Subject: Wheel bearing cone for heavy truck axles

We sell wheel-end parts to truck fleets and repair shops. We want our own cone for a common axle: the inner half of a tapered roller bearing, sold without its cup. Each hub takes two, small ends facing. A fitter must be able to grease it and slide it on in one piece, losing nothing. We expect to sell 200,000 a year.

The spindle seat is 66.675 mm, so the bore is 66.675 mm, +0.013/-0. The shoulder has a 3.5 mm fillet, and the width between seat faces is 36.678 mm. The cup's raceway has a half-angle of 13° and measures 113 mm across at 9.5 mm in front of the shoulder. It runs from 8 to 38 mm. Only the rolling contact may touch it, and nothing may stand more than 43 mm in front of the shoulder.

Reckon with 30 kN radial and 15 kN thrust together on one bearing, and a basic rating life of 150 million wheel turns at that load. Kerbs and potholes may double both loads for a moment. The wheel turns at 600 rpm on the highway. The hub holds grease or gear oil, with no pump, at -54 to 110 °C.

Cones must interchange to inch class 4: height in a master cup within a band of 0.1 mm, and radial run-out of 0.051 mm at most.

We aim at a works cost of €10. Production will be at a volume bearing maker with machining, grinding, presses, forging, heading, moulding and heat treatment, and the usual outside suppliers of castings, tube, sintered parts, wire, strip and coatings.

**Design reasoning**

**1. What one roller carries**

The cup angle is given, so thrust and radial load combine on the worst roller. With 18 rollers, thrust gives 15,000 / (18 · sin 13°) = 3.7 kN each. The radial load adds 2 · 30,000 / (18 · cos 13°) = 3.4 kN at the bottom. Together that is about 7 kN, and 14 kN in a blow.

The equivalent load is 0.4 · 30 + (0.4 / tan 13°) · 15 = 38 kN. For 150 million turns, this sets the rating needed.

**2. Sharing the room between bore and cup**

Spindle and cup are fixed, so roller and ring wall compete for the same space. A roller of 15.8 mm at the large end leaves 3.0 mm of wall under the small-end undercut. Another millimetre of roller would take about 0.9 mm of that.

The width divides into 6.4 mm of large rib at its foot, 27.1 mm between the ribs and 3.2 mm of small rib. That room takes a roller 27.1 mm long, lying at a slant.

- 18 rollers, with 24.2 mm of working raceway and a mean diameter of 14.95 mm, rate at 1.1 · 88.4 · (24.2 · cos 13°)^(7/9) · 18^(3/4) · 14.95^(29/27) = 181 kN by ISO 281. Life is (181/38)^(10/3) = 182 million turns.
- 16 rollers give 166 kN and about 135 million turns, which fails. 17 pass with only 5% to spare.
- 19 would leave about 0.25 mm between neighbours and take 1 mm from cage bars that are about 5 mm wide outside. The 4% gain in rating isn't needed.

**3. One apex for three cones**

Raceway, rollers and cup all taper to one point on the axis, 254.2 mm above the back face. Surface speeds then match along the whole contact, so the rollers don't scrub. The rollers' half-angle is 1.80° and the raceway's 9.4°.

Spread evenly, 7 kN gives about 1,290 MPa on the raceway. Tilt would load the edges, so the roller is ground with a 0.015 mm crown and the raceway with 0.006 mm. With 1.5 minutes of tilt I estimate 1,740 MPa, still to be tested.

**4. The rib that takes the end thrust**

The two raceways differ by 3.6°, so load squeezes each roller toward its large end with up to 7,000 · sin 3.6° = 440 N. The large rib stops it there.

The roller's large end is a sphere of 0.8 times the apex distance, 200.9 mm. It touches the rib 1.6 mm above the raceway and 6.3 mm from the roller's axis, clear of the corner and of the end recess. A radius equal to the apex distance would put the touch at the rib's foot, in the undercut.

The small rib carries nothing in service, and the seated rollers clear it by just under 0.3 mm.

**5. Keeping the rollers on without a cup**

A full row without a cage would be cheaper, but neighbours would rub with opposed surfaces and nothing would hold them for the fitter. So there is a cage, which turns at about 0.58 · 600 = 350 rpm.

- Glass-filled polyamide is normally used down to -40 °C and ages in hot gear oil. It loses on temperature.
- Machined brass would work, but every window has to be cut. It loses on the €10 aim.
- Pressed DC01 steel, 2.3 mm thick, is formed in dies and stays soft enough to be closed over the rollers.

The bars lie outside the roller axes and more than 1.6 mm inside the cup's cone. The windows are 14 mm wide at the large end and 12.2 mm at the small end, about 1.8 mm narrower than the rollers. Bevels of 25° face each roller with 0.12 mm of play, so a roller can lift 0.12 / sin 25° = 0.28 mm with the cage centred, and 0.57 mm with the cage off to one side. The small rib stands 1.0 mm above the raceway and overlaps the rollers' rounded ends by 0.8 mm, so at nominal sizes they stay behind it.

The cage's flange has an 82 mm opening round the 75 mm small rib. The 3.5 mm gap lets oil in at the small end, from where the taper pumps it to the large rib.

**6. Steel for a thin ring that takes blows**

Through-hardened steel would leave the 3.0 mm wall with no soft core. I choose 16MnCr5, carburized. With a case of 0.7 mm in the unground undercut and 0.5 mm in the ground bore, 1.8 mm stays core. At 14 kN the greatest shear lies about 0.16 mm down, well inside the case. The case is hardened and tempered to 58 to 62 HRC, since a raceway softer than 58 HRC would fall short of the ratings reckoned here.

The rollers are solid, with no thin wall to protect, so 100Cr6 hardened through suits them and needs no carburizing.

**7. Making 200,000 cones and 3.6 million rollers**

- **Inner ring:** hot forged, turned in two chuckings, carburized, ground and honed. Tube would need 0.79 kg for a ring of about 0.42 kg, so forging serves the cost aim. It asks for draft, round corners and stock on the forging. An undercut at each end of the raceway lets the wheel run out.
- **Roller:** cold headed from wire, tumbled, hardened, ground and superfinished on flank and large end, then sorted within 0.002 mm per cone. Heading asks for rounded corners and no undercut along the axis. The recess in the large end leaves only an annulus to grind.
- **Cage:** blanked, drawn to a cone, pierced, tumbled, phosphated and coined. The windows come after the draw, so that it doesn't distort them.
- **Bought in:** steel bar, wire and strip. There are no fasteners, springs or seals.

**8. Getting the ring past its own rib**

The rollers' small ends must tip out 0.95 mm to let the small rib through, which the closed cage forbids. So the cage is made open, its bars bowed out 1.3 mm at a knee 32 mm up, and closed last.

1. Lay the open cage small end down.
2. Load 18 rollers from one sorted set into the windows from inside, large ends up.
3. Lower the ring in, small rib first. The rollers tip out and fall back behind the rib.
4. Press the bars in with 18 radial fingers between the rollers, down to a stop.
5. Check count, free turning, cage play and height in a master cup. Oil and pack.

**9. Check against the brief**

- **Stays in one piece:** met by calculation. At nominal sizes a roller lifts at most 0.57 mm against 0.8 mm of overlap. I estimate 0.9 mm at the greatest play and end float with the cage off to one side, so a roller there can climb the small rib. It still can't leave its window, which is about 1.8 mm too narrow and closed at both ends. Nor can the ring drop out: opposite rollers would have to lift 0.8 mm each, 1.6 mm together, and the cage allows them 0.9 mm. Whether a roller that has climbed drops back as the cone is fitted is to be tested, and so is free turning at the least play. If it doesn't drop back, the greatest play must shrink, or the small rib grow and the open cage's bow with it.
- **Volume:** to be tested on the line. Every piece is first formed in dies, which suits 200,000 a year.
- **Bore, width, fillet:** met. The bore is 66.675 mm, +0.013/-0, and the width 36.678 mm. The 4.5 mm corner radius clears the 3.5 mm fillet.
- **Cup:** met. The rollers touch it between 9.5 and 36 mm, within its 8 to 38 mm. The centred cage clears the cone by over 1.6 mm, well above its play.
- **Length:** met. The cage ends at 38.3 mm, 1.6 mm beyond the ring, and 43 mm is allowed.
- **Life:** met by calculation, 182 million turns against 150 million.
- **Double loads:** the static rating by ISO 76 is 44 · 0.842 · 18 · 24.2 · 14.95 · cos 13° = 235 kN against 60 kN. I estimate that the ring's core stays elastic only to about 150 kN. Blows are to be tested.
- **600 rpm without a pump:** running temperature and oil flow are to be tested.
- **-54 to 110 °C:** the steels suit it. The cage's toughness in the cold is to be tested.
- **Height in the cup:** met by the size limits. Raceway 0.011, rollers 0.022 and rib 0.008 add to ±0.041 mm, a band of 0.082 mm where 0.1 mm is allowed. Confirm angle and height in a master cup before the grinders are set.
- **Run-out:** to be measured. The raceway is allowed 0.008 mm and the large rib 0.005 mm.
- **€10:** not costed. The forged ring, headed rollers and pressed cage serve it, but material and every step must be costed before release.

Weak spots still open:

- The ring's case hardness is still to be checked on the first pieces.
- Assembly is tight. I estimate that a tipped roller clears the open cage by 0.06 mm and the rib by 0.05 mm at nominal sizes. Both gaps must be worked out at the limits of ring and cage before the dies are made, and the bow enlarged if they close.
- Rollers bear on the bevels only 0.13 to 0.34 mm from the bars' inner edge, by estimate. At the greatest play the bars stand 0.04 / sin 25° = 0.09 mm farther out, which can leave just 0.04 mm, so wear of that edge is to be tested.

design.py (build123d, millimetres) builds the pieces and their assembly, and ends with product, the parts list, where each made piece names the folder of its shop programs. Its other words: bodies: what moves as one, the first standing still; joints: a tree, each at 0 in the pose drawn; couples: gears, screws, belts and cables; order: each copy with the way it comes from, and how far; show: about six seconds of the product at work; set: formed after fitting; part_of: the larger machine; carries: the load of its use; yearly: how many are made in a year; spec: the ratings, loads, sizes and flows of such a product; aside: pushed off its place meanwhile; tolerances: datums, sizes and fits that matter, by piece.

FILE: design.py
from math import asin, atan, cos, degrees, pi, radians, sin, sqrt, tan

from build123d import *


# Inner ring, standing on its back face
BORE = 66.675  # 2.625 in spindle seat, inch class 4
WIDTH = 36.678
SMALL_RIB_D = 75
LARGE_RIB_D = 89
BACK_R = 4.5  # clears a spindle fillet of 0.14 in once bore and face are ground
FRONT_R = 1
EDGE_R = 0.5
TIP_R = 0.2  # edge of each rib face
RIB_GAP = 0.3  # from a seated roller to the small rib
RELIEF_W = 1.6  # undercut at each end of the raceway
RELIEF_FLOOR = 1.2
RELIEF_DEPTH = 0.25
RELIEF_R = 0.5
RACE_CROWN = 0.006  # drop of the raceway at each undercut

# Rollers
ROLLERS = 18
OVER_ROLLERS = 113  # diameter over the large ends
CREST_Z = 9.5  # height of that diameter
CUP_ANGLE = radians(13)
ROLLER_D = 15.8
ROLLER_L = 27.1
CORNER_R = 0.8
CROWN = 0.015  # drop of the flank at each end, against edge loads
RECESS_D = 7  # in the large end
RECESS_DEPTH = 0.6

# Cage
SHEET = 2.3  # 13 gauge
CAGE_D = 111.4
CAGE_ANGLE = radians(12.5)
CAGE_BOTTOM, CAGE_TOP = 4.4, 38.3
CAGE_OPENING = 82
BEND_R = 1.4
WINDOW_LARGE, WINDOW_SMALL = 14, 12.2
WINDOW_R = 0.9
END_PLAY = 0.3  # from each end of a roller to its window
BEVEL = radians(25)  # on the inner edges of the bars
SWELL = 0.3  # each side of a window is punched so much wider; coining and closing take it up
BAR_PLAY = 0.12  # from a roller to each bevel, set by the closing die's stop
KNEE_Z = 32  # height at which the bars of the open cage are bent
BOW = 1.3  # how far they stand out there, until they are closed over the rollers
CLIMB = 0.95  # how far a roller's small end tips out to pass the small rib

# Limits of the raceway and of the rollers' flanks
GAUGE = 0.005  # plus or minus, on the diameter at mid length
GRADE = 0.002  # the rollers of one cone are sorted to within this
TAPER_ERROR = 0.002  # plus or minus, on the difference between the diameters at the two ends
ROUNDNESS = 0.0012
TRACK_RA = 0.1  # micrometres
END_RA = 0.08  # the same on the large rib and the rollers' large ends

# Raceway, rollers and cup taper to one apex on the axis
SLANT = OVER_ROLLERS / 2 / sin(CUP_ANGLE)
APEX_Z = CREST_Z + SLANT * cos(CUP_ANGLE)
TAPER = asin(ROLLER_D / 2 / SLANT)
TILT = CUP_ANGLE - TAPER
RACE_ANGLE = TILT - TAPER
SPINS = sin(RACE_ANGLE) / sin(TAPER)  # turns of a roller for one of the cage
END_R = 0.8 * SLANT  # sphere of the large end
END_CENTRE = sqrt(END_R**2 - (ROLLER_D / 2) ** 2)
LARGE_RIB = (SLANT * cos(TAPER) - END_CENTRE) * cos(TAPER) + END_R  # from the apex; it touches that sphere
SMALL_RIB = SLANT - ROLLER_L / cos(TAPER) - RIB_GAP
WINDOW_ENDS = END_CENTRE - END_R - END_PLAY, ROLLER_L + END_PLAY  # along the roller
PITCH = 360 / ROLLERS
SEAT = Pos(Z=APEX_Z) * Rot(Y=-degrees(TILT)) * Pos(Z=-SLANT * cos(TAPER))
STATIONS = [Rot(Z=k * PITCH - 90) for k in range(ROLLERS)]


def race(along, above=0):
    """Radius and height of a point so far from the apex along the raceway, and so far above it."""
    return (along * sin(RACE_ANGLE) + above * cos(RACE_ANGLE),
            APEX_Z - along * cos(RACE_ANGLE) + above * sin(RACE_ANGLE))


def rib_tip(along, d):
    """Where a rib face, square to the raceway, reaches the diameter d."""
    return race(along, (d / 2 - race(along)[0]) / cos(RACE_ANGLE))


def roller_r(z):
    """Radius of a roller so far from its large end."""
    return ROLLER_D / 2 - z * tan(TAPER)


def dome(r):
    """Height of a roller's spherical end at the radius r."""
    return END_CENTRE - sqrt(END_R**2 - r**2)


def cage_r(z, depth=0):
    """Radius of the cage's cone at the height z, so deep under its outside."""
    return CAGE_D / 2 - (z - CAGE_BOTTOM) * tan(CAGE_ANGLE) - depth / cos(CAGE_ANGLE)


def wall(depth, bow):
    """Rim, foot of the bars, knee and bend of the cage's wall, so deep under its outside."""
    foot, knee = CREST_Z - depth * sin(CAGE_ANGLE), KNEE_Z - depth * sin(CAGE_ANGLE)
    lean = atan(tan(CAGE_ANGLE) + bow / (CAGE_TOP - KNEE_Z))
    return [(cage_r(CAGE_BOTTOM, depth), CAGE_BOTTOM), (cage_r(foot, depth), foot), (cage_r(knee, depth) + bow, knee),
            (cage_r(CAGE_TOP) - depth * tan(pi / 4 - lean / 2), CAGE_TOP - depth, BEND_R + SHEET - depth)]


def window(widths=(WINDOW_LARGE, WINDOW_SMALL), swell=0):
    """Corners (across, along its roller, radius) of a window with these widths at its ends; with swell, as it is punched."""
    side = [(width / 2 + swell, end, WINDOW_R + swell) for width, end in zip(widths, WINDOW_ENDS)]
    return side + [(-y, z, r) for y, z, r in side[::-1]]


def between_bevels(x):
    """Widths at a window's ends between the two bevels that flank a roller, so far outside its axis."""
    return [2 * (roller_r(end) + BAR_PLAY - x * sin(BEVEL)) / cos(BEVEL) for end in WINDOW_ENDS]


def outline(corners):
    """A sketch through corners (x, y); a third number is that corner's radius."""
    with BuildSketch(mode=Mode.PRIVATE) as sketch:
        Polygon(*[corner[:2] for corner in corners], align=None)
        for x, y, *radius in corners:
            if radius:
                fillet(sketch.vertices().sort_by_distance((x, y))[0], *radius)
    return sketch.sketch


def make_inner_ring():
    section = outline([
        (BORE / 2, 0, BACK_R), (LARGE_RIB_D / 2, 0, EDGE_R), (*rib_tip(LARGE_RIB, LARGE_RIB_D), TIP_R),
        (*race(LARGE_RIB, -RELIEF_DEPTH), RELIEF_R), (*race(LARGE_RIB - RELIEF_FLOOR, -RELIEF_DEPTH), RELIEF_R),
        race(LARGE_RIB - RELIEF_W), race(SMALL_RIB + RELIEF_W),  # the raceway is ground with its crown, but drawn straight
        (*race(SMALL_RIB + RELIEF_FLOOR, -RELIEF_DEPTH), RELIEF_R), (*race(SMALL_RIB, -RELIEF_DEPTH), RELIEF_R),
        (*rib_tip(SMALL_RIB, SMALL_RIB_D), TIP_R), (SMALL_RIB_D / 2, WIDTH, EDGE_R), (BORE / 2, WIDTH, FRONT_R)])
    with BuildPart() as ring:
        with BuildSketch(Plane.XZ):
            add(section)
        revolve()
    return ring.part


def make_roller():
    rim, edge = (RECESS_D / 2, dome(RECESS_D / 2)), (ROLLER_D / 2, 0)
    floor = rim[1] + RECESS_DEPTH
    with BuildPart() as roller:
        with BuildSketch(Plane.XZ) as section:
            with BuildLine():  # the flank is ground with its crown, but drawn straight
                Polyline(edge, (roller_r(ROLLER_L), ROLLER_L), (0, ROLLER_L), (0, floor), (rim[0] - RECESS_DEPTH, floor), rim)
                RadiusArc(rim, edge, -END_R)
            make_face()
            fillet(section.vertices().sort_by(Axis.X)[-2:], CORNER_R)
        revolve()
    return roller.part


def make_cage(bow=0):
    """The closed cage, or with bow the open one, whose bars have no bevels yet."""
    section = outline([*wall(0, bow), (CAGE_OPENING / 2, CAGE_TOP), (CAGE_OPENING / 2, CAGE_TOP - SHEET), *wall(SHEET, bow)[::-1]])
    with BuildPart() as pocket:  # about its roller, so that the window's ends lie flat against the roller's
        if not bow:
            for x in (0, ROLLER_D / 2):
                with BuildSketch(Plane.YZ.offset(x)):
                    add(outline(window(between_bevels(x))))
            loft(ruled=True)
        with BuildSketch(Plane.YZ):
            add(outline(window(swell=SWELL if bow else 0)))
        extrude(amount=ROLLER_D / 2)
    with BuildPart() as cage:
        with BuildSketch(Plane.XZ):
            add(section)
        revolve()
        with Locations(*STATIONS):
            add(SEAT * pocket.part, mode=Mode.SUBTRACT)
    return cage.part


if __name__ == "__main__":
    ring, roller, cage = make_inner_ring(), make_roller(), make_cage()
    assembly = Compound(children=[
        Location() * ring,  # Inner ring-1
        *[station * SEAT * roller for station in STATIONS],  # Roller
        Location() * cage,  # Cage-1
    ])

seats = {n: Plane(station * SEAT) for n, station in enumerate(STATIONS, 1)}
track = {"size": [-GAUGE, GAUGE], "taper": TAPER_ERROR, "roundness": ROUNDNESS, "ra": TRACK_RA}
rolling = {"drive": "spin 1", "friction": True, "planet": True}
product = {
    "name": "Tapered roller bearing cone",
    "yearly": 200000,
    "part_of": "truck wheel hub",
    "pieces": {  # ring and rollers are bare and oiled; the cage is phosphated
        "Inner ring": {"folder": "inner_ring", "material": "case-hardening steel 16MnCr5", "finish": "#625b5c steel"},
        "Roller": {"folder": "roller", "material": "bearing steel 100Cr6", "finish": "#766f71 steel"},
        "Cage": {"folder": "cage", "material": "steel DC01", "finish": "blackened steel", "set": True},
    },
    "bodies": {"ring": ["Inner ring-1"], "cage": ["Cage-1"], **{f"roller {n}": [f"Roller-{n}"] for n in seats}},
    "joints": [  # the rollers bear on raceway and large rib; the cage rides on them, clear of the ring and of the load
        {"name": "orbit", "type": "hinge", "on": "ring", "moves": "cage", "at": [0, 0, WIDTH / 2], "axis": [0, 0, 1]},
        *[{"name": f"spin {n}", "type": "hinge", "on": "cage", "moves": f"roller {n}",
           "at": seat.origin + seat.z_dir * ROLLER_L / 2, "axis": seat.z_dir} for n, seat in seats.items()],
    ],
    "couples": [
        {"follows": "orbit", "ratio": 1 / SPINS, "between": ["Roller-1", "Inner ring-1"], **rolling},
        *[{"follows": f"spin {n}", "ratio": 1, "between": [f"Roller-{n}", "Inner ring-1"], **rolling} for n in seats if n > 1],
    ],
    "order": [  # small end down, with one sorted set of rollers; the cage is open until the ring is in, and closed last
        {"put": ["Cage-1"]},
        *[{"put": [f"Roller-{n}"], "path": [-seat.x_dir * ROLLER_D, [0, 0, -WIDTH]]} for n, seat in seats.items()],
        {"put": ["Inner ring-1"], "from": [0, 0, -1], "travel": WIDTH,  # the rollers tip out about their large ends
         "aside": {f"Roller-{n}": seat.x_dir * CLIMB for n, seat in seats.items()}},
    ],
    "show": [{"move": {"spin 1": 360 * SPINS}, "seconds": 6, "steady": True}],
    "carries": [{"on": [f"Roller-{n}" for n in seats], "newtons": 15000}],  # cornering thrust, through the cup's cone
    "spec": {
        "size": [OVER_ROLLERS, OVER_ROLLERS, CAGE_TOP], "grams": 1190, "use": "vehicle", "celsius": [-54, 110], "rpm": 600,
        "loads": [{"on": "Roller-1", "newtons": 7000, "way": -seats[1].x_dir}],  # its share of 30 kN on the wheel
    },
    # Places, lengths and angles are plus or minus. They hold the stand in the cup within 0.1 and the run-out within 0.05: class 4
    "tolerances": {
        "Inner ring": {
            "general": "ISO 2768-fH", "datums": [[LARGE_RIB_D / 2 - BACK_R, 0, 0], [BORE / 2, 0, WIDTH / 2]],
            "features": [{"at": [BORE / 2, 0, WIDTH / 2], "size": [0, 0.013], "ra": 0.4}],
            "raceway": {"gauge_r_z": race((LARGE_RIB + SMALL_RIB) / 2), "run_out": 0.008, **track},
            "large rib": {"place": 0.03, "degrees": 0.1, "run_out": 0.005, "ra": END_RA},
            "small rib": {"place_from_large_rib": 0.05}},
        "Roller": {
            "general": "ISO 2768-fH",
            "flank": {"gauge_r_z": [roller_r(ROLLER_L / 2), ROLLER_L / 2], "sorted_within": GRADE, **track},
            "large end": {"place_from_small_end": 0.05, "run_out": 0.004, "ra": END_RA}},
        "Cage": {
            "general": "ISO 2768-mK",
            "windows": {"length": 0.1, "pitch": 0.05, "play_when_closed": [BAR_PLAY - 0.04, BAR_PLAY + 0.04]}},
    },
}
